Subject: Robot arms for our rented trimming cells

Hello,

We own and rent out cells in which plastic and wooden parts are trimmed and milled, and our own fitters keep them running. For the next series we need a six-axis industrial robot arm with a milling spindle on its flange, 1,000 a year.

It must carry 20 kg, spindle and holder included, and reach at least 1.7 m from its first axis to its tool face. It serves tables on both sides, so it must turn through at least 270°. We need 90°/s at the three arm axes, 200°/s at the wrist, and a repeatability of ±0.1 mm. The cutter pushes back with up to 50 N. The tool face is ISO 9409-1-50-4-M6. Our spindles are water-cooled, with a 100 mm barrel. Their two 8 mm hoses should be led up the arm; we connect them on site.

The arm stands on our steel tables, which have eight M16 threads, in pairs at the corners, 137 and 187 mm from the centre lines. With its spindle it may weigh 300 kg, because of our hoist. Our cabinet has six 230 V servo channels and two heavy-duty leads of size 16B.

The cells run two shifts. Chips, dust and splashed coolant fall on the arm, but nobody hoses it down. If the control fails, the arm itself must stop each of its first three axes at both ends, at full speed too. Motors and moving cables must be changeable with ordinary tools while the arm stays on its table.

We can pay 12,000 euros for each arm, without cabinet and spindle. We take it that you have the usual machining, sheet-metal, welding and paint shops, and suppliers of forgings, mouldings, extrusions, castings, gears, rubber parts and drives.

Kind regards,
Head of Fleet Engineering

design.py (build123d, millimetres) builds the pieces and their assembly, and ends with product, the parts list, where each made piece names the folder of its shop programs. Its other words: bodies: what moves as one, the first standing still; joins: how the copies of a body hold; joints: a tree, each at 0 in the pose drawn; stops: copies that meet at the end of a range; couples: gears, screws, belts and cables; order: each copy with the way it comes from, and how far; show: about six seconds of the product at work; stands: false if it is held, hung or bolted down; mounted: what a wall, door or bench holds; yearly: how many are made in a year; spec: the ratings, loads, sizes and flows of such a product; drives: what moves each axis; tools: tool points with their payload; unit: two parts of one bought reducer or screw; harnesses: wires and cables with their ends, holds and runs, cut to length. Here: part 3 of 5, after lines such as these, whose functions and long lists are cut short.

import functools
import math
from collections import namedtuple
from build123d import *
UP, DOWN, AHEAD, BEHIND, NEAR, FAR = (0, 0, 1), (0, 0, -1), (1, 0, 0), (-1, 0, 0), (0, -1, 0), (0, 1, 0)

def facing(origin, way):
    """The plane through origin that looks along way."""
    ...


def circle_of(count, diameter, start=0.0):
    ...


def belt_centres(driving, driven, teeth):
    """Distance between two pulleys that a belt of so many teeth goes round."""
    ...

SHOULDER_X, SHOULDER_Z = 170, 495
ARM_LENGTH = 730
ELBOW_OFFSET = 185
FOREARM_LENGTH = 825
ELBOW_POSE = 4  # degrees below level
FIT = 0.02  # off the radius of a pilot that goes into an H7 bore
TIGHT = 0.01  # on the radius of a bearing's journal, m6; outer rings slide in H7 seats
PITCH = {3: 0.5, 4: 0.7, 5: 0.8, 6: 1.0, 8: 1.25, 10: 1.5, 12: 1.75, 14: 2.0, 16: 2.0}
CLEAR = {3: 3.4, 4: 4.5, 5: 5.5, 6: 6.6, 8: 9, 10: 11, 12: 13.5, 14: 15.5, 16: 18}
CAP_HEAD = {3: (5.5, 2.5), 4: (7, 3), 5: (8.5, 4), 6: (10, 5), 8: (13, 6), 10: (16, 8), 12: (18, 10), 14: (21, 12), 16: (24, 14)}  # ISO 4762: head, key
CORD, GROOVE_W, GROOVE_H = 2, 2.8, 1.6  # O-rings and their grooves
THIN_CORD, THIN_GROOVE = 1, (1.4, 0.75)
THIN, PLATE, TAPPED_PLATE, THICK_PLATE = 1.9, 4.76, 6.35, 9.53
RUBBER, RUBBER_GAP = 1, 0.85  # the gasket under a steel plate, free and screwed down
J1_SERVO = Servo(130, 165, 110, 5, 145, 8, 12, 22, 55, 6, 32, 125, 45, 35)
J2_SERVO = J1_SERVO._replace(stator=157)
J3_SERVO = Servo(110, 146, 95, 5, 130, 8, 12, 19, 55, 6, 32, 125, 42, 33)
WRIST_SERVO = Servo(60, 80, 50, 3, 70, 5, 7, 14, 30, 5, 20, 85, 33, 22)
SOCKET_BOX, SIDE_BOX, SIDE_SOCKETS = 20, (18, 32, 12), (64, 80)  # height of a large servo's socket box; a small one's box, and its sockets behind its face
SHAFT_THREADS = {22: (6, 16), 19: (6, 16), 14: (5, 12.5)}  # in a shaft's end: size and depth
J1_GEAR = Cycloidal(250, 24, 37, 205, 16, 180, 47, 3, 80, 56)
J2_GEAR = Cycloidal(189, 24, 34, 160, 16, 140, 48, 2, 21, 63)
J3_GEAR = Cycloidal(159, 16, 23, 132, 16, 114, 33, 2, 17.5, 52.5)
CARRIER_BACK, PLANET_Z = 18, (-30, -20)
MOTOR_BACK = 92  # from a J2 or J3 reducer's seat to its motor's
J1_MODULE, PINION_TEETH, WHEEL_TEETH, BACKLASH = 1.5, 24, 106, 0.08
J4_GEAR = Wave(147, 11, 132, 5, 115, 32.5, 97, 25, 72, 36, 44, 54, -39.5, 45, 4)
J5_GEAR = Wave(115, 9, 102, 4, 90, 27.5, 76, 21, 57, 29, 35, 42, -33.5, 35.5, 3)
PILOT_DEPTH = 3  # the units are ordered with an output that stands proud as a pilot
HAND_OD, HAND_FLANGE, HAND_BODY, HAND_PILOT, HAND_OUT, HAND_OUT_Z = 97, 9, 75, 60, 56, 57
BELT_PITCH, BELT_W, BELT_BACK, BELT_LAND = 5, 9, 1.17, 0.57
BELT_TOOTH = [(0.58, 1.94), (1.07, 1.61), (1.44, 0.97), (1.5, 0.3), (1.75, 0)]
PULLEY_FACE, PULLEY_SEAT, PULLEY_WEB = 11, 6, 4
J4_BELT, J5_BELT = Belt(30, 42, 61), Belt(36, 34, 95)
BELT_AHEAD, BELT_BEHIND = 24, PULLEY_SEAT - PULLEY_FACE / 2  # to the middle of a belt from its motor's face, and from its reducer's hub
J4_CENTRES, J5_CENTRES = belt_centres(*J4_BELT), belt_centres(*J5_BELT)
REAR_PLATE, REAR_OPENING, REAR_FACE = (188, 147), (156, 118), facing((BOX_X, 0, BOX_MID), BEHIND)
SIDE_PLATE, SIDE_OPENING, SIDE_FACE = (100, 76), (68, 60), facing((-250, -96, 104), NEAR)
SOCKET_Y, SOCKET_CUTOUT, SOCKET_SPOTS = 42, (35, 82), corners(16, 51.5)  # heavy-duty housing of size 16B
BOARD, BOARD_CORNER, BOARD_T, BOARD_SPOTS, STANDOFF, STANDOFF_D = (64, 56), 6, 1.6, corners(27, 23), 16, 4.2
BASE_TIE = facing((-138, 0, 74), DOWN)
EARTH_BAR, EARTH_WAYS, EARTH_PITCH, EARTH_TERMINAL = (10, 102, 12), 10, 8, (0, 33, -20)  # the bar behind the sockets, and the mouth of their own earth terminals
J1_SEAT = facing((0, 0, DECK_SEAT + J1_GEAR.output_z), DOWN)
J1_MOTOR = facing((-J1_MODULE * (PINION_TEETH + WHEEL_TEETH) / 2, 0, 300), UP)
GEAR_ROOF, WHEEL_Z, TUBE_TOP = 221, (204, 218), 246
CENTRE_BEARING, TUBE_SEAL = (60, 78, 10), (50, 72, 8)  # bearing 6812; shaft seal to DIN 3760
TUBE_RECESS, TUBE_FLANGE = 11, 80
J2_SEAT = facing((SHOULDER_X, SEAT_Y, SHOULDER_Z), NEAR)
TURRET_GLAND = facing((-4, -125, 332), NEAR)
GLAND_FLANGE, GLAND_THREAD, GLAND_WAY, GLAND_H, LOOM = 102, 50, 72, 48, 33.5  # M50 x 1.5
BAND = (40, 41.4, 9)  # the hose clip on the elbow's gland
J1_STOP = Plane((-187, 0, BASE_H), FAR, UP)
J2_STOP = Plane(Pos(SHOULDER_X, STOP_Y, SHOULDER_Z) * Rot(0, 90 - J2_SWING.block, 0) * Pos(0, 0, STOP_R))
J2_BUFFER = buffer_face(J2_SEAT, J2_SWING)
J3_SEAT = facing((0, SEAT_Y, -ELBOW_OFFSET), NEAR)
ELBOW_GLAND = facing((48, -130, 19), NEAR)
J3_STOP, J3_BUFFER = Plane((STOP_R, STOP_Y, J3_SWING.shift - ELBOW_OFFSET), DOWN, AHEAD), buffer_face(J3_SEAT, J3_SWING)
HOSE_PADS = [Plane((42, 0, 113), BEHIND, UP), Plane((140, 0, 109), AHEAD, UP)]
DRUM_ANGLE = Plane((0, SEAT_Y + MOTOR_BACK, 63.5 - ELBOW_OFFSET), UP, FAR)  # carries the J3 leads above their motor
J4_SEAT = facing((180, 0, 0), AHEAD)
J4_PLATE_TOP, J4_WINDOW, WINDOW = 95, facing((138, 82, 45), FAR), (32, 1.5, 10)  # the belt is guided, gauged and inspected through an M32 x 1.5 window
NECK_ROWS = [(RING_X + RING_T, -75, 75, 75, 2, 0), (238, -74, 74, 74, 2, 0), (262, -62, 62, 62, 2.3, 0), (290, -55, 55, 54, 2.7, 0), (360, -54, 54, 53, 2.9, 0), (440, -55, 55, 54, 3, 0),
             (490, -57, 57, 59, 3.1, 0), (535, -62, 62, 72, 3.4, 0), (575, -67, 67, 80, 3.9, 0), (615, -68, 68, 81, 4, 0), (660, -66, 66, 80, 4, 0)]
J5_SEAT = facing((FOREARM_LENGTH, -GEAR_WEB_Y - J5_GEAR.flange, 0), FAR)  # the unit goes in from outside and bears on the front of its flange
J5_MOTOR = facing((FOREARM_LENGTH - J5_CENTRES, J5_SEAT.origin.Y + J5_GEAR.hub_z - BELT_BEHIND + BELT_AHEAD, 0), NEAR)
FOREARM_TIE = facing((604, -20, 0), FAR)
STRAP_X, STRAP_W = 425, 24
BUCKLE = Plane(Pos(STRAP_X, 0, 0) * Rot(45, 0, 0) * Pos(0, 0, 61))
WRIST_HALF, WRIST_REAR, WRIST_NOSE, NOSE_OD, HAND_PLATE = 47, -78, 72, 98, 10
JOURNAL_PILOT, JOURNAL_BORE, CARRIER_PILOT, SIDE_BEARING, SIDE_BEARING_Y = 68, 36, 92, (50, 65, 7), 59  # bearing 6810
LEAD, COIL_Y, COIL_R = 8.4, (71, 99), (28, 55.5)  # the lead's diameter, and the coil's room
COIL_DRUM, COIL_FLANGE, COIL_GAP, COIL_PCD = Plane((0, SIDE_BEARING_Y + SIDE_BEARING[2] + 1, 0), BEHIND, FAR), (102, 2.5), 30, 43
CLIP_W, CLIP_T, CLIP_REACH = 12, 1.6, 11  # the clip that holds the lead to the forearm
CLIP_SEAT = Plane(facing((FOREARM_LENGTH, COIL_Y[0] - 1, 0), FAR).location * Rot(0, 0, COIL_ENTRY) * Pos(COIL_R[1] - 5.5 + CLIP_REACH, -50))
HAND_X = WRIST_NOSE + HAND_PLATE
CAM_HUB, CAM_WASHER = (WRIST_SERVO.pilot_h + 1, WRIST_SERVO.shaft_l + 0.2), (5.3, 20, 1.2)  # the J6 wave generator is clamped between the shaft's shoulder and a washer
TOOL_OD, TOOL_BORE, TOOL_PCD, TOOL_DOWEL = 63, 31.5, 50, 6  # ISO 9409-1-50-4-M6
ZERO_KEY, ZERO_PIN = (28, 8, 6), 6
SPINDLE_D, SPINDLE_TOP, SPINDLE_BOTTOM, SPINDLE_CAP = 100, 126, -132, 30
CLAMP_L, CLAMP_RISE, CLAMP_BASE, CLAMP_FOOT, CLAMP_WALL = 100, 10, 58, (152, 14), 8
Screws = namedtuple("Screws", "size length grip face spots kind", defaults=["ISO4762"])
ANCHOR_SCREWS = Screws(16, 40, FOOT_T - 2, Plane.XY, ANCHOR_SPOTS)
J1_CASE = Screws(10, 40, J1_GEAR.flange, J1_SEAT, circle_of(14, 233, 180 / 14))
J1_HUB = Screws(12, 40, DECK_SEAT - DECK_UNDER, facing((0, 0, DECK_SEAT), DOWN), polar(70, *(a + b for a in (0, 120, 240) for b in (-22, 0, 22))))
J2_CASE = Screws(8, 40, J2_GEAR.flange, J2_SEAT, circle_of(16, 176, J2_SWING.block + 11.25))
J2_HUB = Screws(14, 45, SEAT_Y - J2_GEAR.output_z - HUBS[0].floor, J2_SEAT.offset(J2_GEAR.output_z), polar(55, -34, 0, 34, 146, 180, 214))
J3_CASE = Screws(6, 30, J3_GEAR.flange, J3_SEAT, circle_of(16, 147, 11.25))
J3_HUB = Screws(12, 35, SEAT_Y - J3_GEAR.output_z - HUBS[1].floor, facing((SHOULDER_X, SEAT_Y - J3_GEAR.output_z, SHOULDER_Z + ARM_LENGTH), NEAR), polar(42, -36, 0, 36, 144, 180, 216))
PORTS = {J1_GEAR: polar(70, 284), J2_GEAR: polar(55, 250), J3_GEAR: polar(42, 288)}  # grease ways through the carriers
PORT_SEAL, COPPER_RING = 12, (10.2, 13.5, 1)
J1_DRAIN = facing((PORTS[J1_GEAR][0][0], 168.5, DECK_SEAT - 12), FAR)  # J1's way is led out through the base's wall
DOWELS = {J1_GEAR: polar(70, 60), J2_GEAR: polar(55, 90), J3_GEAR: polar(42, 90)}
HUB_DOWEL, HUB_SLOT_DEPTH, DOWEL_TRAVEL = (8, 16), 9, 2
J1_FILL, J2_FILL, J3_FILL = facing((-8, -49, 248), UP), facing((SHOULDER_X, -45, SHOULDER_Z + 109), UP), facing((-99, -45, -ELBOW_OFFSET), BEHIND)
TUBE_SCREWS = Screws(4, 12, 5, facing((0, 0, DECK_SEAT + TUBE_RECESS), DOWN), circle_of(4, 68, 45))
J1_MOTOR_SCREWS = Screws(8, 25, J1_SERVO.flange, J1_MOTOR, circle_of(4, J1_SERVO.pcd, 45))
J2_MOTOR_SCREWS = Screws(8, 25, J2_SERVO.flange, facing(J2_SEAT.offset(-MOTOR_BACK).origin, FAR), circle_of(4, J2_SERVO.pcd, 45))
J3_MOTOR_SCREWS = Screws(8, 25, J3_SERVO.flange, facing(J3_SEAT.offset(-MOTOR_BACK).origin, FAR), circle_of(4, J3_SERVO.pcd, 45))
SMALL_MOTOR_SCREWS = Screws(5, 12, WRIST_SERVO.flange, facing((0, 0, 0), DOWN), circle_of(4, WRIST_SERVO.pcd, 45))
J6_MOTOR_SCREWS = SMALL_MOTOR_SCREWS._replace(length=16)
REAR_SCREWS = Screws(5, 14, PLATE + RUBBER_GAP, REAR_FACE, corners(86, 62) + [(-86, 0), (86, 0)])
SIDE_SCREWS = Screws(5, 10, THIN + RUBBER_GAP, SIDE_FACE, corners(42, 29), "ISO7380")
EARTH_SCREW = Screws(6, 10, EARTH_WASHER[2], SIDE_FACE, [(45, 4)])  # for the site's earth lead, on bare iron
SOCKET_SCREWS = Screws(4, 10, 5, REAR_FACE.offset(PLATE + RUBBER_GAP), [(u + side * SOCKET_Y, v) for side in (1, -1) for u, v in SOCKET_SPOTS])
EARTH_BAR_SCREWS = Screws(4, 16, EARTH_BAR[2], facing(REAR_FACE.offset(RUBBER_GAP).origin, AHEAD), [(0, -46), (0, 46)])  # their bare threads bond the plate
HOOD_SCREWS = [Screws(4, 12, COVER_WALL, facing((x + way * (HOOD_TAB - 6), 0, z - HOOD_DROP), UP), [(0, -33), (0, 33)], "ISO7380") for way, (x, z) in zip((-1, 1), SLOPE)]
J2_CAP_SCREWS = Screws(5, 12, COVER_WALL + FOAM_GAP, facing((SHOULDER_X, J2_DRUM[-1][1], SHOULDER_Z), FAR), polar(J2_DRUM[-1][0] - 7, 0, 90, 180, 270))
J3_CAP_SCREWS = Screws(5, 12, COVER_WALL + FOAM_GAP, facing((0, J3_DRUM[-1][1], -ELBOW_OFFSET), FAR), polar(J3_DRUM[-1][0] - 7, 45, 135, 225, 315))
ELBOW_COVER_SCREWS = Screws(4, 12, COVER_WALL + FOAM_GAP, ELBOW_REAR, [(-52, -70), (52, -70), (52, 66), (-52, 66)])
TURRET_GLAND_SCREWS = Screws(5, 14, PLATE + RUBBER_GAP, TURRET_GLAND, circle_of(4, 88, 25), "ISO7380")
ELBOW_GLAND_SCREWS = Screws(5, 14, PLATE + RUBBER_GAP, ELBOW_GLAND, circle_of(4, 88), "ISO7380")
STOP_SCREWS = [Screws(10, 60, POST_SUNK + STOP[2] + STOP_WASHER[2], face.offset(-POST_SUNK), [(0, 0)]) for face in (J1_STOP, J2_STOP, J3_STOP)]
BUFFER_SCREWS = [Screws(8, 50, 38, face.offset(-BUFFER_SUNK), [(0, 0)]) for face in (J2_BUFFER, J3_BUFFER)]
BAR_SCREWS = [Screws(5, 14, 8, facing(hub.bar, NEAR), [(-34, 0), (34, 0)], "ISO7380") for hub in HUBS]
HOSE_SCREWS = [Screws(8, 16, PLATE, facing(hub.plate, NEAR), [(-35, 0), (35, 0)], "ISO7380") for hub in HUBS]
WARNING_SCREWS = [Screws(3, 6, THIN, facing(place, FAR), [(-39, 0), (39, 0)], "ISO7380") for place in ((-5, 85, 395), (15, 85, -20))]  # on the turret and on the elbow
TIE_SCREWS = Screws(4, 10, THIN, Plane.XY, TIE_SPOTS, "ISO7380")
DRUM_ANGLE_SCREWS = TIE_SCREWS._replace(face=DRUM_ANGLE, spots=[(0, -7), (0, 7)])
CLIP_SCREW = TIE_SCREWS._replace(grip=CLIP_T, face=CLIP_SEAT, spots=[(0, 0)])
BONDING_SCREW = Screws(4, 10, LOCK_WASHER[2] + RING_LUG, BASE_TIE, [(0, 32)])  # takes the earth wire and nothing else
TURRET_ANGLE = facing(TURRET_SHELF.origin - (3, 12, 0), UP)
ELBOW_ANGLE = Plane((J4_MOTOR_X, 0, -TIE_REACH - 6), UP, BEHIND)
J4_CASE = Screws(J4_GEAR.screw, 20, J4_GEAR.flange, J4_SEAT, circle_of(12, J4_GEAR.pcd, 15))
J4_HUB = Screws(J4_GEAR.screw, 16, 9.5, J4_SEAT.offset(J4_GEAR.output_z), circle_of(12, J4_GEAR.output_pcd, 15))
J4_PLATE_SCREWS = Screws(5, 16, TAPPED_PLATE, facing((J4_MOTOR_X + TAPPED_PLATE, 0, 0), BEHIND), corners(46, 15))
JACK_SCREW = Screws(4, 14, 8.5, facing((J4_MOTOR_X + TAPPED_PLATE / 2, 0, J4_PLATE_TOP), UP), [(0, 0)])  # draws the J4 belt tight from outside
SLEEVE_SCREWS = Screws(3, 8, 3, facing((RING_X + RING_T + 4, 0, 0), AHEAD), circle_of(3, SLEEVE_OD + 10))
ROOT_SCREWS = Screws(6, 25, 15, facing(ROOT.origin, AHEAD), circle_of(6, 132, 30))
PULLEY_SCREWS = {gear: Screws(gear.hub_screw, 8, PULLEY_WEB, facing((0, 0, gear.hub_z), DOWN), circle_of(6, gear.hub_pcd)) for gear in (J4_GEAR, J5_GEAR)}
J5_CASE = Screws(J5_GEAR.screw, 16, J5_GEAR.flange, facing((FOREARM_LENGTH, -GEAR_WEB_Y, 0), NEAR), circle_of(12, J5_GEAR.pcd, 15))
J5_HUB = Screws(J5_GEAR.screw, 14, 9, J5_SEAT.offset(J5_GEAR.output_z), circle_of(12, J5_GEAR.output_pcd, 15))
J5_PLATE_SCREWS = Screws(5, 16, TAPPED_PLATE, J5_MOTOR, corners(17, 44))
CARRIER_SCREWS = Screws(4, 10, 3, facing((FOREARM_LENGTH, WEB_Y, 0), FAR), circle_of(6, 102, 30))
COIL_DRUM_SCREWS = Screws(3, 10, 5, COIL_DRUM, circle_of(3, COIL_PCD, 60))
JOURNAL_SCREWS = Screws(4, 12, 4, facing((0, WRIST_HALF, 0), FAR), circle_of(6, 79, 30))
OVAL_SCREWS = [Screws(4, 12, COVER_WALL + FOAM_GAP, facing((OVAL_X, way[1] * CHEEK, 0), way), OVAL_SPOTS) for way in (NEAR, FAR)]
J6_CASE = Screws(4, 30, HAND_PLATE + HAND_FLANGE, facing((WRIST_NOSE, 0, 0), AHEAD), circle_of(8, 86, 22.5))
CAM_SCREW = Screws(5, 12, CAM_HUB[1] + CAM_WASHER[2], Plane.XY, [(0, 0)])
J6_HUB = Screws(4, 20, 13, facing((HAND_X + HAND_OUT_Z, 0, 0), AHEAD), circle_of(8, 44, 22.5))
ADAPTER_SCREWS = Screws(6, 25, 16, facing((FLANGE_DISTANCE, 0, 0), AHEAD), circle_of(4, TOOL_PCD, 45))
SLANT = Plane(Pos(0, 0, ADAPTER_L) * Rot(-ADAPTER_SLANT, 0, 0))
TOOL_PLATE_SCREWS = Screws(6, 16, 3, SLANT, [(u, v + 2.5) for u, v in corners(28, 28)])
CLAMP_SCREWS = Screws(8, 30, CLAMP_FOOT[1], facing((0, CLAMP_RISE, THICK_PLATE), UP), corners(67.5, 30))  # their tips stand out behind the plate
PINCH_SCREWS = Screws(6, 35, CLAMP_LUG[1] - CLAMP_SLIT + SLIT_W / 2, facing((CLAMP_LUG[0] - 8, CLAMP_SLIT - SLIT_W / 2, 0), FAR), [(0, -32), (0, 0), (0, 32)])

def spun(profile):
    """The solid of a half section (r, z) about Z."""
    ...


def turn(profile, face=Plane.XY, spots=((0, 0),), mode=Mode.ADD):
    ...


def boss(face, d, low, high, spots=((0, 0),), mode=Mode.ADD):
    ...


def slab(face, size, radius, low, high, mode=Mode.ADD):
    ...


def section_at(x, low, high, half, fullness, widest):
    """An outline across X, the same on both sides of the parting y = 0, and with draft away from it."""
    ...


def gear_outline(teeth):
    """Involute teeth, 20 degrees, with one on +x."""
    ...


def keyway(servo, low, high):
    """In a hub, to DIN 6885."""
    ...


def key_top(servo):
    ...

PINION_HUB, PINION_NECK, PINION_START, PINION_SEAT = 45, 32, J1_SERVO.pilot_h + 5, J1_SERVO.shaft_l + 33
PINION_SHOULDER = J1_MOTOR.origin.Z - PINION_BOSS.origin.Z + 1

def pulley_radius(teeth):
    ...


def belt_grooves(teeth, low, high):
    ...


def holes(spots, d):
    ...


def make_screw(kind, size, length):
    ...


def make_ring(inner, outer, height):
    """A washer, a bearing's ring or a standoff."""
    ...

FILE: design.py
def make_shaft_seal():
    d, od, width = TUBE_SEAL
    return spun([(d / 2 + 1.5, 0), (od / 2, 0, 0.5), (od / 2, width, 0.5), (od / 2 - 2, width), (od / 2 - 2, 2), (d / 2 + 3.5, 2), (d / 2 + 3.5, width - 1), (d / 2 + 1, width - 1), (d / 2, width - 2), (d / 2, width - 3)])


def make_grease_plug():
    with BuildPart() as plug:
        turn([(0, -8), (5, -8, 0.6), (5, 0), (7, 0), (7, 3, 0.5), (0, 3)])
        with BuildSketch(Plane.XY.offset(3)):
            RegularPolygon(2.5, 6, major_radius=False)
        extrude(amount=-5, mode=Mode.SUBTRACT)
    return plug.part


def make_window_plug():
    d, _, length = WINDOW
    with BuildPart() as plug:
        turn([(0, 0), (d / 2 - 3, 0), (d / 2 - 3, -length), (d / 2, -length, 0.7), (d / 2, 0), (d / 2 + 3, 0), (d / 2 + 3, 4, 1), (0, 4)])
        slab(Plane.XY, (22, 2), 0.5, 2, 4, Mode.SUBTRACT)
    return plug.part


def make_zero_plug():
    return spun([(0, -6), (ZERO_PIN / 2 + FIT, -6, 0.6), (ZERO_PIN / 2 + FIT, 0), (5, 0), (5, 1.5, 0.5), (0, 1.5)])


def servo_block(servo, low, high, relieved=True):
    with BuildSketch(Plane.XY.offset(low)) as outline:
        Rectangle(servo.frame, servo.frame)
        Circle(servo.corner / 2, mode=Mode.INTERSECT)
        with PolarLocations(servo.pcd / 2 + 10 * relieved, 4, 45):
            width = CAP_HEAD[servo.screw][0] + 3
            SlotOverall(width + 20, width, mode=Mode.SUBTRACT) if relieved else Circle(CLEAR[servo.screw] / 2, mode=Mode.SUBTRACT)
    extrude(outline.sketch, amount=high - low)


def servo_sockets(servo):
    """The mouths of the power and the encoder socket. A large servo's look to its rear, where the cap or hood comes off."""
    if servo is WRIST_SERVO:
        return [facing((servo.frame / 2 + SIDE_BOX[2], 0, -z), AHEAD) for z in SIDE_SOCKETS]
    return [Plane((servo.frame / 2 + SOCKET_BOX / 2, y, -servo.stator - 38), FAR, DOWN) for y in (-10, 14)]


def make_stator(servo):
    """Servos have their face on z = 0 and their shaft along +z."""
    with BuildPart() as stator:
        servo_block(servo, -servo.flange, 0, False)
        servo_block(servo, -servo.stator, -servo.flange)
        turn([(0, 0), (servo.pilot / 2 - FIT, 0), (servo.pilot / 2 - FIT, servo.pilot_h, 0.5), (0, servo.pilot_h)])
        if servo is WRIST_SERVO:
            slab(facing((servo.frame / 2, 0, -sum(SIDE_SOCKETS) / 2), AHEAD), SIDE_BOX[:2], 3, 0, SIDE_BOX[2])
        else:
            slab(facing((servo.frame / 2, 0, -servo.stator - 24), AHEAD), (48, 28), 2, 0, SOCKET_BOX)
            slab(facing((servo.frame / 2, 0, -servo.stator), AHEAD), (44, 30), 2, 0, 2)
        boss(Plane.XY, servo.shaft + 3.1, -servo.stator, servo.pilot_h, mode=Mode.SUBTRACT)
        boss(Plane.XY, 0.5 * servo.frame + 1, 9 - servo.stator, -servo.flange - 6, mode=Mode.SUBTRACT)
    return stator.part


def make_brake(servo):
    end = -servo.stator - servo.brake
    with BuildPart() as brake:
        servo_block(servo, end, -servo.stator)
        boss(Plane.XY, servo.shaft + 3.1, end, -servo.stator, mode=Mode.SUBTRACT)
        boss(Plane.XY, 0.7 * servo.frame + 1, -servo.stator - 10.3, -servo.stator - 5.7, mode=Mode.SUBTRACT)  # the disc's room
    return brake.part


def make_encoder(servo):
    r, top = min(servo.frame / 2 - 2, 45), -servo.stator - servo.brake
    return spun([(0, top - servo.encoder), (r - 1, top - servo.encoder, 3), (r, top), (r - 3, top), (r - 3, top - 12), (0, top - 12)])


def key_place(servo):
    return Plane((key_top(servo) - servo.key, 0, servo.shaft_l - 5 - servo.key_l / 2), UP, AHEAD)


def make_rotor(servo):
    shaft, end = servo.shaft / 2, -servo.stator - servo.brake
    with BuildPart() as rotor:
        turn([(0, end - 8), (shaft + 1.5, end - 8), (shaft + 1.5, servo.pilot_h + 1), (shaft, servo.pilot_h + 1), (shaft, servo.shaft_l, 0.6), (0, servo.shaft_l)])
        boss(Plane.XY, 0.5 * servo.frame, 9.2 - servo.stator, -servo.flange - 6.2)  # magnets
        boss(Plane.XY, 0.7 * servo.frame, -servo.stator - 10, -servo.stator - 6)  # brake disc
        boss(Plane.XY, 36, end - 8, end - 7)  # code disc
        with BuildSketch(key_place(servo)):
            SlotOverall(servo.key_l, servo.key)
        extrude(amount=servo.key, mode=Mode.SUBTRACT)
        size, depth = SHAFT_THREADS[servo.shaft]
        boss(Plane.XY, size, servo.shaft_l - depth, servo.shaft_l, mode=Mode.SUBTRACT)
    return rotor.part


def make_key(servo):
    with BuildPart() as key:
        with BuildSketch():
            SlotOverall(servo.key_l, servo.key)
        extrude(amount=servo.key)
    return key.part


def main_bearings(gear):
    """Bore and outside radius, width, and the heights of a cycloidal reducer's two angular-contact bearings."""
    return gear.output / 2 - 3, gear.pilot / 2 - 3, 10, (-gear.pilot_h + 1, gear.front - 14)


def make_cycloidal_case(gear, screws):
    inner, outer, width, (low, high) = main_bearings(gear)
    pilot, lip = gear.pilot / 2 - FIT, gear.output / 2 + 0.05
    with BuildPart() as case:
        turn([(outer, -gear.pilot_h), (pilot, -gear.pilot_h, 1), (pilot, 0), (gear.od / 2, 0, 0.5), (gear.od / 2, gear.flange, 0.5), (pilot, gear.flange), (pilot, gear.front, 1), (lip, gear.front),
              (lip, high + width), (outer, high + width), (outer, high), (outer - 5, high), (outer - 5, low + width), (outer, low + width)])
        boss(Plane.XY, CLEAR[screws.size], 0, gear.flange, screws.spots, Mode.SUBTRACT)
    return case.part


def make_main_bearing(gear):
    inner, outer, width, _ = main_bearings(gear)
    return make_ring(2 * inner + 0.1, 2 * outer, width)


def make_cycloidal_carrier(gear, screws):
    """The carrier with its discs, cranks and their gears; the teeth are not drawn"""
    inner, outer, width, (low, high) = main_bearings(gear)
    face, r, cranks = Plane.XY.offset(gear.output_z), gear.output / 2 - FIT, circle_of(gear.cranks, gear.sun + gear.planet + 0.6, 90 if gear.cranks == 2 else 60)
    hollow = ([(TUBE_FLANGE / 2, gear.output_z), (TUBE_FLANGE / 2, gear.output_z - TUBE_RECESS), (TUBE_SEAL[0] / 2 + GROOVE_W, gear.output_z - TUBE_RECESS), (TUBE_SEAL[0] / 2 + GROOVE_W, gear.output_z - TUBE_RECESS - GROOVE_H),
               (TUBE_SEAL[0] / 2 + 0.2, gear.output_z - TUBE_RECESS - GROOVE_H), (TUBE_SEAL[0] / 2 + 0.2, 0), (CENTRE_BEARING[1] / 2 - 3, 0), (CENTRE_BEARING[1] / 2 - 3, CENTRE_BEARING[2] - CARRIER_BACK),
               (CENTRE_BEARING[1] / 2, CENTRE_BEARING[2] - CARRIER_BACK), (CENTRE_BEARING[1] / 2, -CARRIER_BACK, 1)] if gear is J1_GEAR else [(0, gear.output_z), (0, 0), (14, 0), (14, -CARRIER_BACK)])
    with BuildPart() as carrier:
        turn([(inner + 4, -CARRIER_BACK), (inner + 4, low - 0.1), (inner, low - 0.1), (inner, low + width + 0.5), (outer - 5.5, low + width + 0.5), (outer - 5.5, high - 0.5), (inner, high - 0.5),
              (inner, high + width + 0.1), (r, high + width + 0.1), (r, gear.output_z, 0.5), *hollow])
        boss(Plane.XY, 16, PLANET_Z[1], -CARRIER_BACK, cranks)
        boss(Plane.XY, gear.planet, *PLANET_Z, cranks)
        boss(face, screws.size, -thread_depth(screws), 0, screws.spots, Mode.SUBTRACT)
        boss(face, HUB_DOWEL[0], -HUB_DOWEL[1] / 2, 0, DOWELS[gear], Mode.SUBTRACT)
        if gear is J1_GEAR:
            boss(face.offset(-TUBE_RECESS), TUBE_SCREWS.size, -thread_depth(TUBE_SCREWS), 0, TUBE_SCREWS.spots, Mode.SUBTRACT)
        boss(face, 6, -gear.output_z - CARRIER_BACK, 0, PORTS[gear], Mode.SUBTRACT)
    return carrier.part


def thread_depth(screws):
    return screws.length - screws.grip + 2 * PITCH[screws.size]


def make_input_gear(gear, servo):
    """Sold with its reducer, bored for the motor's shaft; it stands about the motor's face."""
    shaft, end = servo.shaft / 2, MOTOR_BACK + PLANET_Z[1] + 1
    with BuildPart() as sun:
        turn([(shaft, 10, 0.5), (shaft + 7, 10, 1), (shaft + 7, servo.shaft_l + 5, 1), (gear.sun / 2, servo.shaft_l + 5), (gear.sun / 2, end, 1), (CLEAR[6] / 2, end), (CLEAR[6] / 2, servo.shaft_l), (shaft, servo.shaft_l)])
        keyway(servo, 10, servo.shaft_l - 4)
    return sun.part


def make_centre_gear():
    """The double gear of the hollow reducer; its small wheel's teeth are not drawn"""
    journal, low, top = CENTRE_BEARING[0] / 2 + TIGHT, J1_SEAT.origin.Z + CARRIER_BACK, GEAR_ROOF + CENTRE_BEARING[2] - 0.5
    with BuildPart() as gear:
        extrude(Pos(0, 0, WHEEL_Z[0]) * gear_outline(WHEEL_TEETH), amount=WHEEL_Z[1] - WHEEL_Z[0], dir=UP)
        turn([(0, low - CENTRE_BEARING[2]), (journal, low - CENTRE_BEARING[2], 0.5), (journal, low), (journal + 2.5, low), (journal + 2.5, low + 1.5), (J1_GEAR.sun / 2, low + 1.5), (J1_GEAR.sun / 2, WHEEL_Z[1]),
              (journal + 2.5, WHEEL_Z[1]), (journal + 2.5, GEAR_ROOF), (journal, GEAR_ROOF), (journal, top, 0.5), (0, top)])
        boss(Plane.XY, TUBE_SEAL[0] + 3, 0, top, mode=Mode.SUBTRACT)
    return gear.part


def wave_race(gear, r):
    return [(r, 2), (r, gear.output_z - 16), (r + 4, gear.output_z - 12), (r, gear.output_z - 8)]


def make_wave_case(gear, screws):
    body, front, shaft, spline = gear.body / 2 - FIT, gear.output_z - PILOT_DEPTH - 1, gear.shaft / 2 + 0.05, gear.output / 2 - 5.8
    with BuildPart() as case:
        turn([(shaft, -gear.depth), (body, -gear.depth, 0.8), (body, 0), (gear.od / 2, 0), (gear.od / 2, gear.flange), (body, gear.flange), (body, front, 0.8), (gear.output / 2 + 0.05, front),
              *wave_race(gear, gear.output / 2 + 0.05)[:0:-1], (gear.output / 2 + 0.05, 1.7), (spline, 1.7), (spline, 5.5 - gear.depth), (shaft, 5.5 - gear.depth)])
        boss(Plane.XY, CLEAR[screws.size], 0, gear.flange, screws.spots, Mode.SUBTRACT)
    return case.part


def make_wave_output(gear, screws):
    """The flexspline, and the inner race of the crossed roller bearing."""
    r, shaft, cup, low = gear.output / 2 - FIT, gear.shaft / 2 + 0.05, gear.output / 2 - 7, 6.5 - gear.depth
    with BuildPart() as output:
        turn([(shaft, 2), (cup, 2), (cup, low), (cup + 0.8, low), (cup + 0.8, 2), *wave_race(gear, r), (r, gear.output_z, 0.5), (shaft, gear.output_z)])
        boss(Plane.XY.offset(gear.output_z), screws.size, -1.5 * screws.size, 0, screws.spots, Mode.SUBTRACT)
    return output.part


def make_wave_input(gear):
    screws, hub, shaft, cam, low = PULLEY_SCREWS[gear], gear.hub / 2 - FIT, gear.shaft / 2, gear.output / 2 - 7.3, 5.7 - gear.depth
    with BuildPart() as generator:
        turn([(gear.bore / 2, gear.hub_z), (hub, gear.hub_z, 0.5), (hub, -gear.depth - 0.2), (shaft, -gear.depth - 0.2), (shaft, low), (cam, low), (cam, low + 11),
              (shaft, low + 11), (shaft, gear.output_z + 1, 0.5), (gear.bore / 2, gear.output_z + 1)])
        boss(screws.face, screws.size, -1.5 * screws.size, 0, screws.spots, Mode.SUBTRACT)
    return generator.part


def make_j6_case():
    body, front, out = HAND_BODY / 2, HAND_OUT_Z - PILOT_DEPTH - 1, HAND_OUT / 2 + 0.05
    with BuildPart() as case:
        turn([(26, -PILOT_DEPTH), (HAND_PILOT / 2 - FIT, -PILOT_DEPTH, 0.5), (HAND_PILOT / 2 - FIT, 0), (HAND_OD / 2, 0), (HAND_OD / 2, HAND_FLANGE, 0.5), (body, HAND_FLANGE), (body, front - 8), (body + 1, front - 8),
              (body + 1, front + 5, 0.5), (TOOL_OD / 2 + 1, front + 5), (TOOL_OD / 2 + 1, front), (out, front), (out, 48), (out + 4, 44), (out, 40), (out, 35.7), (26, 35.7)])
        boss(Plane.XY, CLEAR[J6_CASE.size], 0, HAND_FLANGE, J6_CASE.spots, Mode.SUBTRACT)
        boss(Plane.XY, 6, front - 8, front - 1, circle_of(16, HAND_BODY + 1), Mode.SUBTRACT)  # sunk screws of the bearing's ring
    return case.part


def make_j6_output():
    r = HAND_OUT / 2 - FIT
    with BuildPart() as output:
        turn([(0, 36), (25, 36), (25, 5), (25.6, 5), (25.6, 36), (r, 36), (r, 40), (r + 4, 44), (r, 48), (r, HAND_OUT_Z, 0.5), (0, HAND_OUT_Z)])
        boss(Plane.XY.offset(HAND_OUT_Z), J6_HUB.size, -thread_depth(J6_HUB), 0, J6_HUB.spots, Mode.SUBTRACT)
    return output.part


def make_j6_wave_generator():
    low, high = (z - HAND_PLATE for z in CAM_HUB)
    with BuildPart() as cam:
        turn([(WRIST_SERVO.shaft / 2, low, 0.3), (13, low, 0.5), (13, 6), (24.9, 6), (24.9, 15), (13, 15), (13, high), (WRIST_SERVO.shaft / 2, high)])
        keyway(WRIST_SERVO, low, high)
    return cam.part


HUB_END = BELT_AHEAD - PULLEY_FACE / 2 - 9.5


def make_motor_pulley(teeth):
    """It stands about its motor's face."""
    r, low, high = pulley_radius(teeth), BELT_AHEAD - PULLEY_FACE / 2, BELT_AHEAD + PULLEY_FACE / 2
    with BuildPart() as pulley:
        turn([(WRIST_SERVO.shaft / 2, HUB_END, 0.5), (15, HUB_END), (15, low - 1), (r + 2.5, low - 1), (r + 2.5, low), (r, low), (r, high), (r + 2.5, high), (r + 2.5, high + 1), (WRIST_SERVO.shaft / 2, high + 1)])
        belt_grooves(teeth, low, high)
        keyway(WRIST_SERVO, HUB_END, high + 1)
        boss(facing((0, 0, HUB_END + 4), AHEAD), 4, 0, 16, mode=Mode.SUBTRACT)
    return pulley.part


def make_set_screw():
    with BuildPart() as screw:
        turn([(0, -6), (2, -6, 0.5), (2, 0), (0, 0)])
        with BuildSketch():
            RegularPolygon(1, 6, major_radius=False)
        extrude(amount=-2.5, mode=Mode.SUBTRACT)
    return screw.part


def belt_course(belt):
    """Pitch radii, centre distance, the runs' slant and their length."""
    r1, r2, centres = pulley_radius(belt.motor) + BELT_LAND, pulley_radius(belt.reducer) + BELT_LAND, belt_centres(*belt)
    slant = math.asin((r1 - r2) / centres)
    return r1, r2, centres, slant, centres * math.cos(slant)


def belt_phases(belt):
    """How far each pulley stands turned, so that its grooves take the belt's teeth."""
    r1, r2, _, slant, run = belt_course(belt)
    return 90 - math.degrees(slant + BELT_PITCH / 2 / r1), 90 - math.degrees(slant + (BELT_PITCH / 2 - run) / r2)


def make_belt(stage):
    """Round the motor's pulley at the origin and the reducer's on +x."""
    r1, r2, centres, slant, run = belt_course(stage)

    def point(s, out):
        for x, r, start, wrap, way in ((0, r1, math.pi / 2 - slant, 0, 1), (centres, r2, math.pi / 2 - slant, math.pi - 2 * slant, 1), (0, r1, slant - math.pi / 2, 7, 0)):
            turned = start - min(s / r, wrap)
            if s < r * wrap + run:
                straight = max(s - r * wrap, 0) * way
                return x + (r + out) * math.cos(turned) + straight * math.sin(turned), (r + out) * math.sin(turned) - straight * math.cos(turned)
            s -= r * wrap + run

    half = [(u, -BELT_LAND - depth) for u, depth in BELT_TOOTH]
    top1, top2 = point(0, BELT_BACK), point(run, BELT_BACK)
    with BuildPart() as belt:
        with BuildSketch():
            with BuildLine():
                Line(top1, top2)
                ThreePointArc(top2, (centres + r2 + BELT_BACK, 0), (top2[0], -top2[1]))
                Line((top2[0], -top2[1]), (top1[0], -top1[1]))
                ThreePointArc((top1[0], -top1[1]), (-r1 - BELT_BACK, 0), top1)
            make_face()
            Polygon(*[point((k + 0.5) * BELT_PITCH + u, h) for k in range(stage.teeth) for u, h in [(-u, h) for u, h in half[::-1]] + half][::-1], align=None, mode=Mode.SUBTRACT)
        extrude(amount=BELT_W / 2, both=True)
    return belt.part


def make_gland():
    with BuildPart() as gland:
        turn([(0, -15), (GLAND_THREAD / 2, -15, 0.7), (GLAND_THREAD / 2, 0), (27, 0), (27, 35), (24, GLAND_H - BAND[2]), (BAND[0] / 2, GLAND_H - BAND[2]), (BAND[0] / 2, GLAND_H), (0, GLAND_H)])
        for low, high in ((0, 9), (13, 31)):
            with BuildSketch(Plane.XY.offset(low)):
                RegularPolygon(29, 6, major_radius=False)
                Circle(32.5, mode=Mode.INTERSECT)
            extrude(amount=high - low)
        boss(Plane.XY, LOOM, 0, GLAND_H, mode=Mode.SUBTRACT)
        boss(Plane.XY, LOOM + 6, -15, GLAND_H - 20, mode=Mode.SUBTRACT)
    return gland.part


def make_gland_nut():
    with BuildPart() as nut:
        with BuildSketch():
            RegularPolygon(29, 6, major_radius=False, rotation=30)
            holes([(0, 0)], GLAND_THREAD)
        extrude(amount=-8)
    return nut.part


def make_loom_clip():
    with BuildPart() as clip:
        add(make_ring(*BAND))
        worm = facing((BAND[1] / 2 + 3.5, 0, BAND[2] / 2), FAR)
        slab(worm, (8, BAND[2]), 2.5, -7, 7)
        boss(worm, 7, 7, 13)
    return clip.part


def make_lead_clip():
    """A P-clip about its screw; the lead runs along y."""
    eye = facing((-CLIP_REACH, 0, LEAD / 2 + CLIP_T), FAR)
    with BuildPart() as clip:
        slab(facing(((5 - CLIP_REACH) / 2, 0, 0), UP), (CLIP_REACH + 5, CLIP_W), 2, 0, CLIP_T)
        boss(eye, LEAD + 2 * CLIP_T - 0.2, -CLIP_W / 2, CLIP_W / 2)
        boss(eye, LEAD - 0.2, -CLIP_W, CLIP_W, mode=Mode.SUBTRACT)
        boss(Plane.XY, CLEAR[CLIP_SCREW.size], 0, CLIP_T, mode=Mode.SUBTRACT)
    return clip.part


def make_socket():
    """A bulkhead housing with its insert, whose terminals stand behind the plate."""
    with BuildPart() as socket:
        slab(Plane.XY, (43, 113), 4, 0, SOCKET_SCREWS.grip)
        slab(Plane.XY, (43, 93), 4, 0, 28)
        slab(Plane.XY, (34, 78), 2, -12, 40)
        slab(facing(EARTH_TERMINAL, UP), (10, 8), 1, 0, 8)  # of the earth contact, which leads the poles and bonds the housing
        boss(facing(Vector(EARTH_TERMINAL) + (0, 0, 4), AHEAD), 7, 0, 8)
        boss(Plane.XY, CLEAR[SOCKET_SCREWS.size], 0, SOCKET_SCREWS.grip, SOCKET_SPOTS, Mode.SUBTRACT)
    return socket.part


def make_earth_bar():
    """Each way takes one wire, under its own screw."""
    width, length, height = EARTH_BAR
    ways = [EARTH_PITCH * (k - (EARTH_WAYS - 1) / 2) for k in range(EARTH_WAYS)]
    with BuildPart() as bar:
        slab(Plane.XY, (width, length), 0.5, 0, height)
        boss(facing((0, 0, height - 4), AHEAD), 6, 0, width / 2 + 3, [(v, 0) for v in ways])
        boss(Plane.XY, CLEAR[EARTH_BAR_SCREWS.size], 0, height, [(0, v) for v in ways] + EARTH_BAR_SCREWS.spots, Mode.SUBTRACT)
    return bar.part


def make_plug_hood():
    with BuildPart() as hood:
        slab(Plane.XY, (43, 93), 6, 28, 88)
        fillet(hood.edges().group_by(Axis.Z)[-1], 5)
        turn([(0, 88), (17, 88), (17, 106, 4), (0, 106)])
        for y in (-28, 28):  # locking levers
            slab(facing((0, y, 36), FAR), (52, 14), 3, -6, 6)
        slab(Plane.XY, (34, 78), 2, 28, 40, Mode.SUBTRACT)
    return hood.part


def make_encoder_board():
    with BuildPart() as board:
        with BuildSketch():
            RectangleRounded(*BOARD, BOARD_CORNER)
            holes(BOARD_SPOTS, 3.2)
            holes([(-23.25, -3), (23.25, -15)], 2.65)  # for the cell holder's pegs
        extrude(amount=BOARD_T)
    return board.part


def make_spindle():
    return spun([(0, SPINDLE_BOTTOM + SPINDLE_CAP), (SPINDLE_D / 2, SPINDLE_BOTTOM + SPINDLE_CAP, 0.5), (SPINDLE_D / 2, SPINDLE_TOP - SPINDLE_CAP, 0.5), (0, SPINDLE_TOP - SPINDLE_CAP)])


def make_spindle_tail():
    return spun([(0, SPINDLE_TOP - SPINDLE_CAP), (SPINDLE_D / 2 - 0.3, SPINDLE_TOP - SPINDLE_CAP), (SPINDLE_D / 2 - 0.3, SPINDLE_TOP, 3), (0, SPINDLE_TOP)])


def make_spindle_nose():
    r, z = SPINDLE_D / 2 - 0.3, SPINDLE_BOTTOM
    screws = circle_of(8, SPINDLE_D - 16, 22.5)
    with BuildPart() as nose:
        turn([(0, z - 6), (r - 3, z - 6, 2), (r - 3, z + 10), (r, z + 10, 2), (r, z + SPINDLE_CAP), (0, z + SPINDLE_CAP)])
        with BuildSketch(Plane.XY.offset(z - 6)):  # notches for the heads of the bearing cover's screws
            with PolarLocations(r - 3, len(screws), 22.5):
                SlotOverall(20, 10)
        extrude(amount=8, mode=Mode.SUBTRACT)
        add([facing((u, v, z + 2), DOWN).location * make_screw("ISO4762", 5, 12) for u, v in screws])
    return nose.part


def make_spindle_shaft():
    z = SPINDLE_BOTTOM - 6
    return spun([(0, z - 26), (14, z - 26), (14, z - 3), (33, z - 3, 1), (33, z), (0, z)])


def make_collet_nut():
    z = SPINDLE_BOTTOM - 32
    with BuildPart() as nut:
        turn([(3, z - 26), (11, z - 26), (12, z - 29), (21, z - 29, 4), (21, z, 2), (3, z)])
        boss(Plane.XY, 5, z - 29, z - 14, circle_of(6, 42), Mode.SUBTRACT)
    return nut.part


def make_spindle_plug():
    return spun([(0, 0), (12, 0), (12, 22, 1), (9, 22), (8, 44), (9.5, 44), (9.5, 52), (6, 52), (6, 60, 1), (0, 60)])


def make_hose_nipple():
    return spun([(2.5, 0), (7, 0), (7, 14, 1), (4, 14), (4, 20), (2.5, 20)])


def make_strap():
    _, low, high, half, fullness, widest = NECK_ROWS[5]
    with BuildPart() as strap:
        outer, inner = (section_at(STRAP_X - STRAP_W / 2, low - t, high + t, half + t, fullness, widest) for t in (1.5, 0))
        extrude(Face(outer, [inner]), amount=STRAP_W, dir=AHEAD)
        slab(BUCKLE, (STRAP_W + 6, 16), 3, 0, 3.5)
        slab(BUCKLE, (STRAP_W, 9), 1, 2, 3.5, Mode.SUBTRACT)
    return strap.part


# ---- Where the links and drives stand
TABLE = Pos(0, 0, ANCHOR_SCREWS.length - ANCHOR_SCREWS.grip)  # the face of the steel table; the anchor screws end in it, at z = 0
ARM = TABLE * Pos(SHOULDER_X, 0, SHOULDER_Z)
ELBOW = ARM * Pos(0, 0, ARM_LENGTH) * Rot(0, ELBOW_POSE, 0) * Pos(0, 0, ELBOW_OFFSET)
WRIST = ELBOW * Pos(FOREARM_LENGTH, 0, 0)
FLIP = Rot(180, 0, 0)
J1, J2, J3, J4, J5 = TABLE * J1_SEAT.location, TABLE * J2_SEAT.location, ELBOW * J3_SEAT.location, ELBOW * J4_SEAT.location, ELBOW * J5_SEAT.location
J3_CARRIER = TABLE * J3_HUB.face.offset(-J3_GEAR.output_z).location
J6 = WRIST * facing((HAND_X, 0, 0), AHEAD).location
J4_BELT_AT, J5_BELT_AT = J4 * Pos(0, J4_CENTRES, J4_GEAR.hub_z - BELT_BEHIND) * Rot(0, 0, -90), J5 * Pos(-J5_CENTRES, 0, J5_GEAR.hub_z - BELT_BEHIND) * FLIP
J4_PHASES, J5_PHASES = belt_phases(J4_BELT), belt_phases(J5_BELT)

SERVOS = [J1_SERVO, J2_SERVO, J3_SERVO, WRIST_SERVO, WRIST_SERVO, WRIST_SERVO]
MOTORS = [TABLE * J1_MOTOR.location * FLIP, J2 * Pos(0, 0, -MOTOR_BACK) * Rot(0, 0, 180), J3 * Pos(0, 0, -MOTOR_BACK) * Rot(0, 0, 90),
          J4_BELT_AT * Pos(0, 0, -BELT_AHEAD) * Rot(0, 0, -90), ELBOW * J5_MOTOR.location * Rot(0, 0, 180), WRIST * J6_CASE.face.location]
ROTORS = [motor * Rot(0, 0, angle) for motor, angle in zip(MOTORS, (180 / PINION_TEETH, 0, 0, J4_PHASES[0] + 90, J5_PHASES[0] - 180, 0))]
WAVE_INPUTS = [J4 * Rot(0, 0, J4_PHASES[1] - 90), J5 * Rot(0, 0, -J5_PHASES[1])]
GLANDS = [TABLE * TURRET_GLAND.offset(RUBBER_GAP).location * Rot(0, 0, 25), ELBOW * ELBOW_GLAND.offset(RUBBER_GAP).location]
GLAND_BRACKETS = [gland * Rot(0, 0, angle) * FLIP for gland, angle in zip(GLANDS, (-115, 0))]
STOPS = [TABLE * J1_STOP.location, TABLE * J2_STOP.location, ELBOW * J3_STOP.location]
BUFFERS = [TABLE * J2_BUFFER.location, ELBOW * J3_BUFFER.location]
SOCKETS = [TABLE * REAR_FACE.location * Pos(side * SOCKET_Y, 0, PLATE + RUBBER_GAP) for side in (1, -1)]
EARTH_BAR_AT = TABLE * EARTH_BAR_SCREWS.face.location
BOARD_AT = TABLE * SIDE_FACE.location * Pos(0, 0, RUBBER_GAP + THIN - STANDOFF) * FLIP
TIE_PLATES = [TABLE * BASE_TIE.location, ELBOW * FOREARM_TIE.location * Rot(0, 0, 180)]
BONDING_AT = TIE_PLATES[0] * Pos(*BONDING_SCREW.spots[0])
TIE_ANGLES = [TABLE * TURRET_ANGLE.location, ELBOW * ELBOW_ANGLE.location]
HOSE_ANGLES = [ELBOW * pad.location for pad in HOSE_PADS]
LOOM_BARS = [ARM * screws.face.location * Pos(0, 0, -TAPPED_PLATE) * Rot(0, 0, angle) for screws, angle in zip(BAR_SCREWS, (0, 180))]
HOSE_PLATES = [ARM * screws.face.location for screws in HOSE_SCREWS]
WARNING_PLATES = [frame * screws.face.location for frame, screws in zip((TABLE, ELBOW), WARNING_SCREWS)]
CARRIER_FACES = [place * Pos(0, 0, gear.output_z) for place, gear in ((J1, J1_GEAR), (J2, J2_GEAR), (J3_CARRIER, J3_GEAR))]
GREASE_WAYS = [face * Pos(*spots[0]) for face, spots in zip(CARRIER_FACES, PORTS.values())]
GREASE_PLUGS = [TABLE * J1_DRAIN.location, GREASE_WAYS[1] * Pos(0, 0, J2_HUB.grip), GREASE_WAYS[2] * Pos(0, 0, J3_HUB.grip), TABLE * J1_FILL.location, TABLE * J2_FILL.location, ELBOW * J3_FILL.location]
CHEEKS = [ELBOW * screws.face.location for screws in OVAL_SCREWS]
CENTRE_BEARINGS = [TABLE * Pos(0, 0, J1_SEAT.origin.Z + CARRIER_BACK - CENTRE_BEARING[2]), TABLE * Pos(0, 0, GEAR_ROOF)]
SIDE_BEARING_AT = WRIST * facing((0, SIDE_BEARING_Y, 0), FAR).location
COIL_DRUM_AT, CLIP_AT, DRUM_ANGLE_AT = WRIST * COIL_DRUM.location, ELBOW * CLIP_SEAT.location, ELBOW * DRUM_ANGLE.location
PINION_BEARING_AT = MOTORS[0] * Pos(0, 0, PINION_SHOULDER)
ADAPTER = WRIST * ADAPTER_SCREWS.face.location
TOOL_PLATE = ADAPTER * SLANT.location
SPINDLE = TOOL_PLATE * Plane((0, 0, THICK_PLATE + CLAMP_BASE), UP, FAR).location
CLAMP = SPINDLE * Pos(0, 0, CLAMP_RISE)
IN_GROOVE, IN_THIN_GROOVE = Pos(0, 0, -GROOVE_H / 2), Pos(0, 0, -THIN_GROOVE[1] / 2)

# Each kind of screw, with the joints that it closes and the frames that these stand in
SCREWED = {
    "Anchor screw": [(TABLE, ANCHOR_SCREWS)],
    "Connector plate screw": [(TABLE, REAR_SCREWS)], "Socket screw": [(TABLE, SOCKET_SCREWS)], "Battery plate screw": [(TABLE, SIDE_SCREWS)], "Earth screw": [(TABLE, EARTH_SCREW)],
    "Bonding screw": [(TABLE, BONDING_SCREW)], "Earth bar screw": [(TABLE, EARTH_BAR_SCREWS)], "Board screw": [(BOARD_AT, Screws(3, 8, BOARD_T, Plane.XY, BOARD_SPOTS))],
    "J1 case screw": [(TABLE, J1_CASE)], "J1 hub screw": [(TABLE, J1_HUB)], "J1 tube screw": [(TABLE, TUBE_SCREWS)],
    "J2 case screw": [(TABLE, J2_CASE)], "J2 hub screw": [(TABLE, J2_HUB)], "J3 case screw": [(ELBOW, J3_CASE)], "J3 hub screw": [(TABLE, J3_HUB)],
    "Large motor screw": [(TABLE, J1_MOTOR_SCREWS), (TABLE, J2_MOTOR_SCREWS), (ELBOW, J3_MOTOR_SCREWS)],
    "Small motor screw": [(motor, SMALL_MOTOR_SCREWS) for motor in MOTORS[3:5]], "J6 motor screw": [(MOTORS[5], J6_MOTOR_SCREWS)],
    "Pinion screw": [(ROTORS[0], Screws(6, 45, PINION_SEAT, Plane.XY, [(0, 0)]))],
    "Input gear screw": [(rotor, Screws(6, 30, MOTOR_BACK + PLANET_Z[1] + 1, Plane.XY, [(0, 0)])) for rotor in ROTORS[1:3]],
    "Hood screw": [(TABLE, screws) for screws in HOOD_SCREWS], "Cap screw": [(TABLE, J2_CAP_SCREWS), (ELBOW, J3_CAP_SCREWS)],
    "Cover screw": [(ELBOW, screws) for screws in (ELBOW_COVER_SCREWS, *OVAL_SCREWS)],
    "Gland screw": [(TABLE, TURRET_GLAND_SCREWS), (ELBOW, ELBOW_GLAND_SCREWS)],
    "Stop screw": list(zip((TABLE, TABLE, ELBOW), STOP_SCREWS)), "Buffer screw": list(zip((TABLE, ELBOW), BUFFER_SCREWS)),
    "Jack screw": [(ELBOW, JACK_SCREW)], "Wave generator screw": [(ROTORS[5], CAM_SCREW)],
    "Loom bar screw": [(ARM, screws) for screws in BAR_SCREWS], "Hose plate screw": [(ARM, screws) for screws in HOSE_SCREWS],
    "Warning screw": list(zip((TABLE, ELBOW), WARNING_SCREWS)),
    "Tie screw": [(place, TIE_SCREWS) for place in TIE_PLATES + TIE_ANGLES + HOSE_ANGLES] + [(ELBOW, DRUM_ANGLE_SCREWS), (ELBOW, CLIP_SCREW)], "Cable drum screw": [(WRIST, COIL_DRUM_SCREWS)],
    "J4 case screw": [(ELBOW, J4_CASE)], "J4 hub screw": [(ELBOW, J4_HUB)], "J5 case screw": [(ELBOW, J5_CASE)], "J5 hub screw": [(ELBOW, J5_HUB)],
    "Motor plate screw": [(ELBOW, J4_PLATE_SCREWS), (ELBOW, J5_PLATE_SCREWS)], "J4 pulley screw": [(WAVE_INPUTS[0], PULLEY_SCREWS[J4_GEAR])], "J5 pulley screw": [(WAVE_INPUTS[1], PULLEY_SCREWS[J5_GEAR])],
    "J4 tube screw": [(ELBOW, SLEEVE_SCREWS)], "Forearm screw": [(ELBOW, ROOT_SCREWS)], "Bearing carrier screw": [(ELBOW, CARRIER_SCREWS)], "Journal screw": [(WRIST, JOURNAL_SCREWS)],
    "J6 case screw": [(WRIST, J6_CASE)], "J6 hub screw": [(WRIST, J6_HUB)], "Adapter screw": [(WRIST, ADAPTER_SCREWS)],
    "Tool plate screw": [(ADAPTER, TOOL_PLATE_SCREWS)], "Clamp screw": [(TOOL_PLATE, CLAMP_SCREWS)], "Pinch screw": [(CLAMP, PINCH_SCREWS)],
}


def screwed(name):
    return [frame * s.face.location * Pos(u, v, s.grip) * make_screw(s.kind, s.size, s.length) for frame, s in SCREWED[name] for u, v in s.spots]


def at(places, piece, shift=Location()):
    return [place * shift * piece for place in places]


# ---- Pieces
RED, BLACK, BLACK_ABS = "#c41e32 paint", "#1b1b1d paint", "#1b1b1d plastic"
MADE = [("cast iron", BLACK, ["Base"]), ("ductile iron", RED, ["Turret", "Upper arm"]), ("aluminium A356", RED, ["Elbow housing", "Forearm", "Wrist body"]),
        ("ABS", BLACK_ABS, ["Hood", "Shoulder cap", "Elbow cap", "Elbow cover", "Oval cover"]), ("rubber PU", "black rubber", ["Stop block", "Buffer ring"]),
        ("foam", "black rubber", ["Oval gasket", "Hood gasket", "Shoulder cap gasket", "Elbow cap gasket", "Elbow cover gasket"]), ("rubber NBR", "black rubber", ["Connector gasket", "Battery gasket", "Gland gasket"]),
        ("mild steel S235", BLACK, ["Connector plate", "Battery plate", "Gland flange", "Hose plate"]), ("mild steel S235", "#f2c230 paint", ["Warning plate"]),
        ("mild steel S235", "zinc steel", ["Loom bar", "J4 motor plate", "J5 motor plate", "Tie plate", "Tie angle", "Turret angle", "Hose angle", "Drum angle", "Gland bracket"]), ("structural steel S355", "blackened steel", ["Stop post", "Buffer post"]),
        ("case-hardening steel 16MnCr5", "steel", ["J1 pinion"]), ("steel C45", "blackened steel", ["J1 cable tube", "J5 journal"]), ("alloy steel 42CrMo4", "blackened steel", ["Tool flange"]),
        ("aluminium 6061-T6", "black anodised", ["J4 ring", "J6 motor flange"]), ("aluminium 6061-T6", "aluminium", ["J4 reducer pulley", "J5 reducer pulley", "J5 bearing carrier", "Tool adapter", "Tool plate"]),
        ("aluminium 6063-T6", "aluminium", ["Spindle clamp"]), ("acetal (POM)", "white plastic", ["J4 cable tube", "J5 cable drum"]), ("FR4", "green", ["Encoder board"])]
PIECES = {name: {"folder": name.lower().replace(" ", "_"), "material": material, "finish": finish} for material, finish, names in MADE for name in names}


def buy(unit, *parts, material="alloy steel"):
    """Lists the parts (name, finish, grams, threads) of one bought unit."""
    for name, finish, grams, *threads in parts:
        PIECES[name] = {"bought": unit, "material": material, "finish": finish, "grams": grams} | ({"threads": threads} if threads else {})


def thread(d, start, end, male=False, pitch=None):
    return {"male": male, "d": d, "pitch": pitch or PITCH[d], "from": start, "to": end}


def threads(screws, z, depth=None):
    return [thread(screws.size, (u, v, z), (u, v, z - (depth or thread_depth(screws)))) for u, v in screws.spots]


for axis, servo, rating, grams in (("J1", J1_SERVO, "2 kW, 6.4 N m, 9 A, 3000 rpm", (4900, 1900, 1700, 250)), ("J2", J2_SERVO, "2.5 kW, 12 N m, 13 A, 2000 rpm (3000 at most)", (7100, 2700, 1700, 250)),
                                   ("J3", J3_SERVO, "1.5 kW, 4.8 N m, 6 A, 3000 rpm", (3700, 1400, 1100, 200)), ("Wrist", WRIST_SERVO, "400 W, 1.27 N m, 2.8 A, 3000 rpm", (900, 350, 400, 80))):
    size, depth = SHAFT_THREADS[servo.shaft]
    buy(f"AC servo motor {servo.frame} frame, 230 V, {rating}, with oil seal, 24 V brake and 17-bit absolute encoder", (f"{axis} stator", BLACK, grams[0]),
        (f"{axis} rotor", "bright steel", grams[1], thread(size, (0, 0, servo.shaft_l), (0, 0, servo.shaft_l - depth))), (f"{axis} brake", "grey steel", grams[2]), (f"{axis} encoder", BLACK_ABS, grams[3]))
buy("cycloidal reducer, hollow, size 100C, 36.75 to 1, 980 N m, with centre gear", ("J1 reducer case", "grey steel", 4400),
    ("J1 reducer carrier", "bright steel", 11900, *threads(J1_HUB, J1_GEAR.output_z), *threads(TUBE_SCREWS, J1_GEAR.output_z - TUBE_RECESS)), ("J1 main bearing", "ground steel", 550), ("J1 centre gear", "blackened steel", 2200))
buy("cycloidal reducer, size 100N, 121 to 1, 1000 N m, with input gear", ("J2 reducer case", "grey steel", 2400), ("J2 reducer carrier", "bright steel", 8000, *threads(J2_HUB, J2_GEAR.output_z)),
    ("J2 main bearing", "ground steel", 350), ("J2 input gear", "blackened steel", 280))
buy("cycloidal reducer, size 42N, 121 to 1, 412 N m, with input gear", ("J3 reducer case", "grey steel", 1350), ("J3 reducer carrier", "bright steel", 4000, *threads(J3_HUB, J3_GEAR.output_z)),
    ("J3 main bearing", "ground steel", 250), ("J3 input gear", "blackened steel", 240))
for axis, gear, hub, unit, grams in (("J4", J4_GEAR, J4_HUB, "hollow unit 32, 50 to 1, 76 N m", (3060, 900, 420)), ("J5", J5_GEAR, J5_HUB, "high-torque hollow unit 25, 80 to 1, 82 N m", (1428, 420, 200))):
    buy(f"strain wave reducer, {unit}, bore {gear.bore}, with output pilot", (f"{axis} reducer case", "grey steel", grams[0]), (f"{axis} reducer output", "bright steel", grams[1], *threads(hub, gear.output_z, 1.5 * gear.screw)),
        (f"{axis} reducer input", "bright steel", grams[2], *threads(PULLEY_SCREWS[gear], gear.hub_z, -1.5 * gear.hub_screw)))
buy("strain wave reducer, gearhead unit 20, 50 to 1, 25 N m", ("J6 reducer case", BLACK, 900), ("J6 reducer output", "bright steel", 420, *threads(J6_HUB, HAND_OUT_Z)), ("J6 wave generator", "bright steel", 140))
buy("thin section bearing 60 x 78 x 10, radial, 11.4 kN, clearance C3", ("Centre bearing inner", "ground steel", 42), ("Centre bearing outer", "ground steel", 62), material="bearing steel")
buy("thin section bearing 50 x 65 x 7, radial, 6.1 kN, sealed, clearance C3", ("J5 bearing inner", "ground steel", 21), ("J5 bearing outer", "ground steel", 31), material="bearing steel")
buy("thin section bearing 40 x 62 x 12, radial, 13.7 kN, sealed, clearance C3", ("Pinion bearing inner", "ground steel", 45), ("Pinion bearing outer", "ground steel", 67), material="bearing steel")
buy("rubber-lined P-clip 9 mm, band 12, for M4", ("Lead clip", "zinc steel", 5), material="mild steel S235")
buy("worm-drive hose clip 32 to 50, band 9", ("Loom clip", "stainless steel", 18), material="stainless steel 304")
buy("rotary shaft seal 50 x 72 x 8, type A, nbr", ("Shaft seal", "black rubber", 36), material="rubber")
buy("screw plug DIN908 M10x1, steel, hexagon socket 5", ("Grease plug", "zinc steel", 7.3, thread(10, (0, 0, 0), (0, 0, -8), True, 1)), material="mild steel S235")
buy("flat sealing ring DIN 7603 10 x 13.5 x 1, copper, for M10", ("Sealing ring", "copper", 0.55), material="copper")
buy(f"clinch standoff M3 x {STANDOFF}, barrel {STANDOFF_D}, steel", ("Standoff", "zinc steel", 1.03, thread(3, (0, 0, STANDOFF), (0, 0, STANDOFF - 10))), material="mild steel S235")
buy("serrated lock washer DIN6798 A 4.3", ("Lock washer", "zinc steel", 0.14), material="spring steel")
buy("thick washer DIN7349 M10, 25 x 4, zinc steel", ("Stop washer", "zinc steel", 12.7), material="mild steel S235")
buy("large or penny washer M5, 20 x 1.2, zinc steel", ("Wave generator washer", "zinc steel", 2.75), material="mild steel S235")
buy(f"brass earth bar, {EARTH_WAYS} screw terminals for 0.25 to 6 mm2", ("Earth bar", "brass", 90), material="brass")
buy("blanking plug M32 x 1.5, nylon", ("Window plug", BLACK_ABS, 8, thread(WINDOW[0], (0, 0, 0), (0, 0, -WINDOW[2]), True, WINDOW[1])), material="PA6")
buy(f"push-in blanking plug for a {ZERO_PIN} mm hole, nylon", ("Zero plug", BLACK_ABS, 0.3), material="PA6")
buy("parallel key DIN6885 A 6 x 6 x 32, steel C45", ("Large key", "steel", 8.7), material="steel C45")
buy("parallel key DIN6885 A 5 x 5 x 20, steel C45", ("Small key", "steel", 3.7), material="steel C45")
for axis, belt in (("J4", J4_BELT), ("J5", J5_BELT)):
    buy(f"timing pulley HTD 5M, {belt.motor} teeth, 9 mm belt, bore 14, keyway", (f"{axis} motor pulley", "aluminium", 2.3 * belt.motor, thread(4, (key_top(WRIST_SERVO), 0, HUB_END + 4), (15, 0, HUB_END + 4))), material="aluminium 6061")
    buy(f"timing belt round-tooth 5 mm, 9 wide, endless, {belt.teeth * BELT_PITCH} long, {belt.teeth} teeth", (f"{axis} belt", "black rubber", round(0.15 * belt.teeth)), material="rubber")
    PIECES[f"{axis} belt"]["flexible"] = True
buy("conduit gland M50 x 1.5, nylon, with conduit seal and face seal", ("Gland", "#e4e2dc plastic", 85, thread(GLAND_THREAD, (0, 0, 0), (0, 0, -15), True, 1.5)), material="PA6")
buy("gland locknut M50 x 1.5, nylon", ("Gland nut", "#e4e2dc plastic", 12, thread(GLAND_THREAD, (0, 0, 0), (0, 0, -8), pitch=1.5)), material="PA6")
buy("heavy-duty connector size 16B, 40 poles and earth, 16 A 500 V, housing and hood", ("Socket", BLACK, 260), ("Plug hood", BLACK, 300), material="aluminium A380")
buy("water-cooled milling spindle 100 mm, 3 kW, 24000 rpm, ER25", ("Spindle barrel", "stainless steel", 6300), ("Spindle tail", BLACK, 600), ("Spindle nose", BLACK, 1100), ("Spindle shaft", "bright steel", 200),
    ("Spindle collet", "blackened steel", 200), ("Spindle plug", "chrome", 50), ("Spindle nipple", "chrome", 15))
buy("hook and loop strap, 25 wide", ("Strap", "#27408f fabric", 8), material="fabric")
PIECES["Strap"]["flexible"] = True
for axis, gear, servo in zip(("J1", "J2", "J3"), PORTS, SERVOS):
    PIECES |= {f"{axis} {name} O-ring": {"bought": f"ORING {d}x{CORD}"} for name, d in (("motor", servo.pilot), ("case", gear.pilot))}
PIECES |= {name: {"bought": unit} for name, unit in (("Tube O-ring", f"ORING {TUBE_SEAL[0]}x{CORD}"), ("Port O-ring", f"ORING {PORT_SEAL}x{CORD}"), ("Earth washer", "ISO7089 M6"),
                                                      ("Hub dowel", "ISO2338 8x16"), ("Dowel", "ISO2338 6x16"), ("Nose dowel", "ISO2338 4x14"), ("Set screw", "ISO4026 M4x6"))}
PIECES |= {f"J6 {name} O-ring": {"bought": f"ORING {d}x{THIN_CORD}"} for name, d in (("motor", WRIST_SERVO.pilot), ("case", HAND_PILOT))}
PIECES |= {name: {"bought": "{0.kind} M{0.size}x{0.length}".format(joints[0][1]), "finish": "zinc steel"} for name, joints in SCREWED.items()}


# ---- What moves as one, and the order of assembly


def copies(*names):
    """'Name' is the first copy, 'Name-2' the second, and ('Name', 3) all three."""
    listed = [[f"{name[0]}-{k + 1}" for k in range(name[1])] if isinstance(name, tuple) else [name if name.rpartition("-")[2].isdigit() else name + "-1"] for name in names]
    return sum(listed, [])


def screws_of(name, *joints):
    """The copies of a kind of screw: all, or those of some of its joints."""
    owners = [k for k, (_, screws) in enumerate(SCREWED[name]) for _ in screws.spots]
    return [f"{name}-{n + 1}" for n, k in enumerate(owners) if k in joints or not joints]


def all_screws(*names):
    return [copy for name in names for copy in screws_of(name + " screw")]


def servo_parts(axis, *parts):
    return [f"J{axis} {part}-1" if axis < 4 else f"Wrist {part}-{axis - 3}" for part in parts or ("stator", "brake", "encoder")]


def plugs(*numbers):
    return [f"{part}-{k}" for k in numbers for part in ("Sealing ring", "Grease plug")]


def stop_parts(axis):
    """Both stops of J2 or J3."""
    return [f"Stop {part}-{axis}" for part in ("block", "post", "washer", "screw")] + [f"Buffer {part}-{axis - 1}" for part in ("ring", "post", "screw")]


def spot(place, x=0, y=0, z=0):
    return [round(v, 3) for v in (place * Pos(x, y, z)).position]


def aim(place, x=0, y=0, z=0):
    return [round(v, 6) for v in ((place * Pos(x, y, z)).position - place.position).normalized()]


SPINDLE_PARTS = [f"Spindle {part}" for part in ("barrel", "tail", "nose", "shaft", "collet", "plug")] + [("Spindle nipple", 2)]
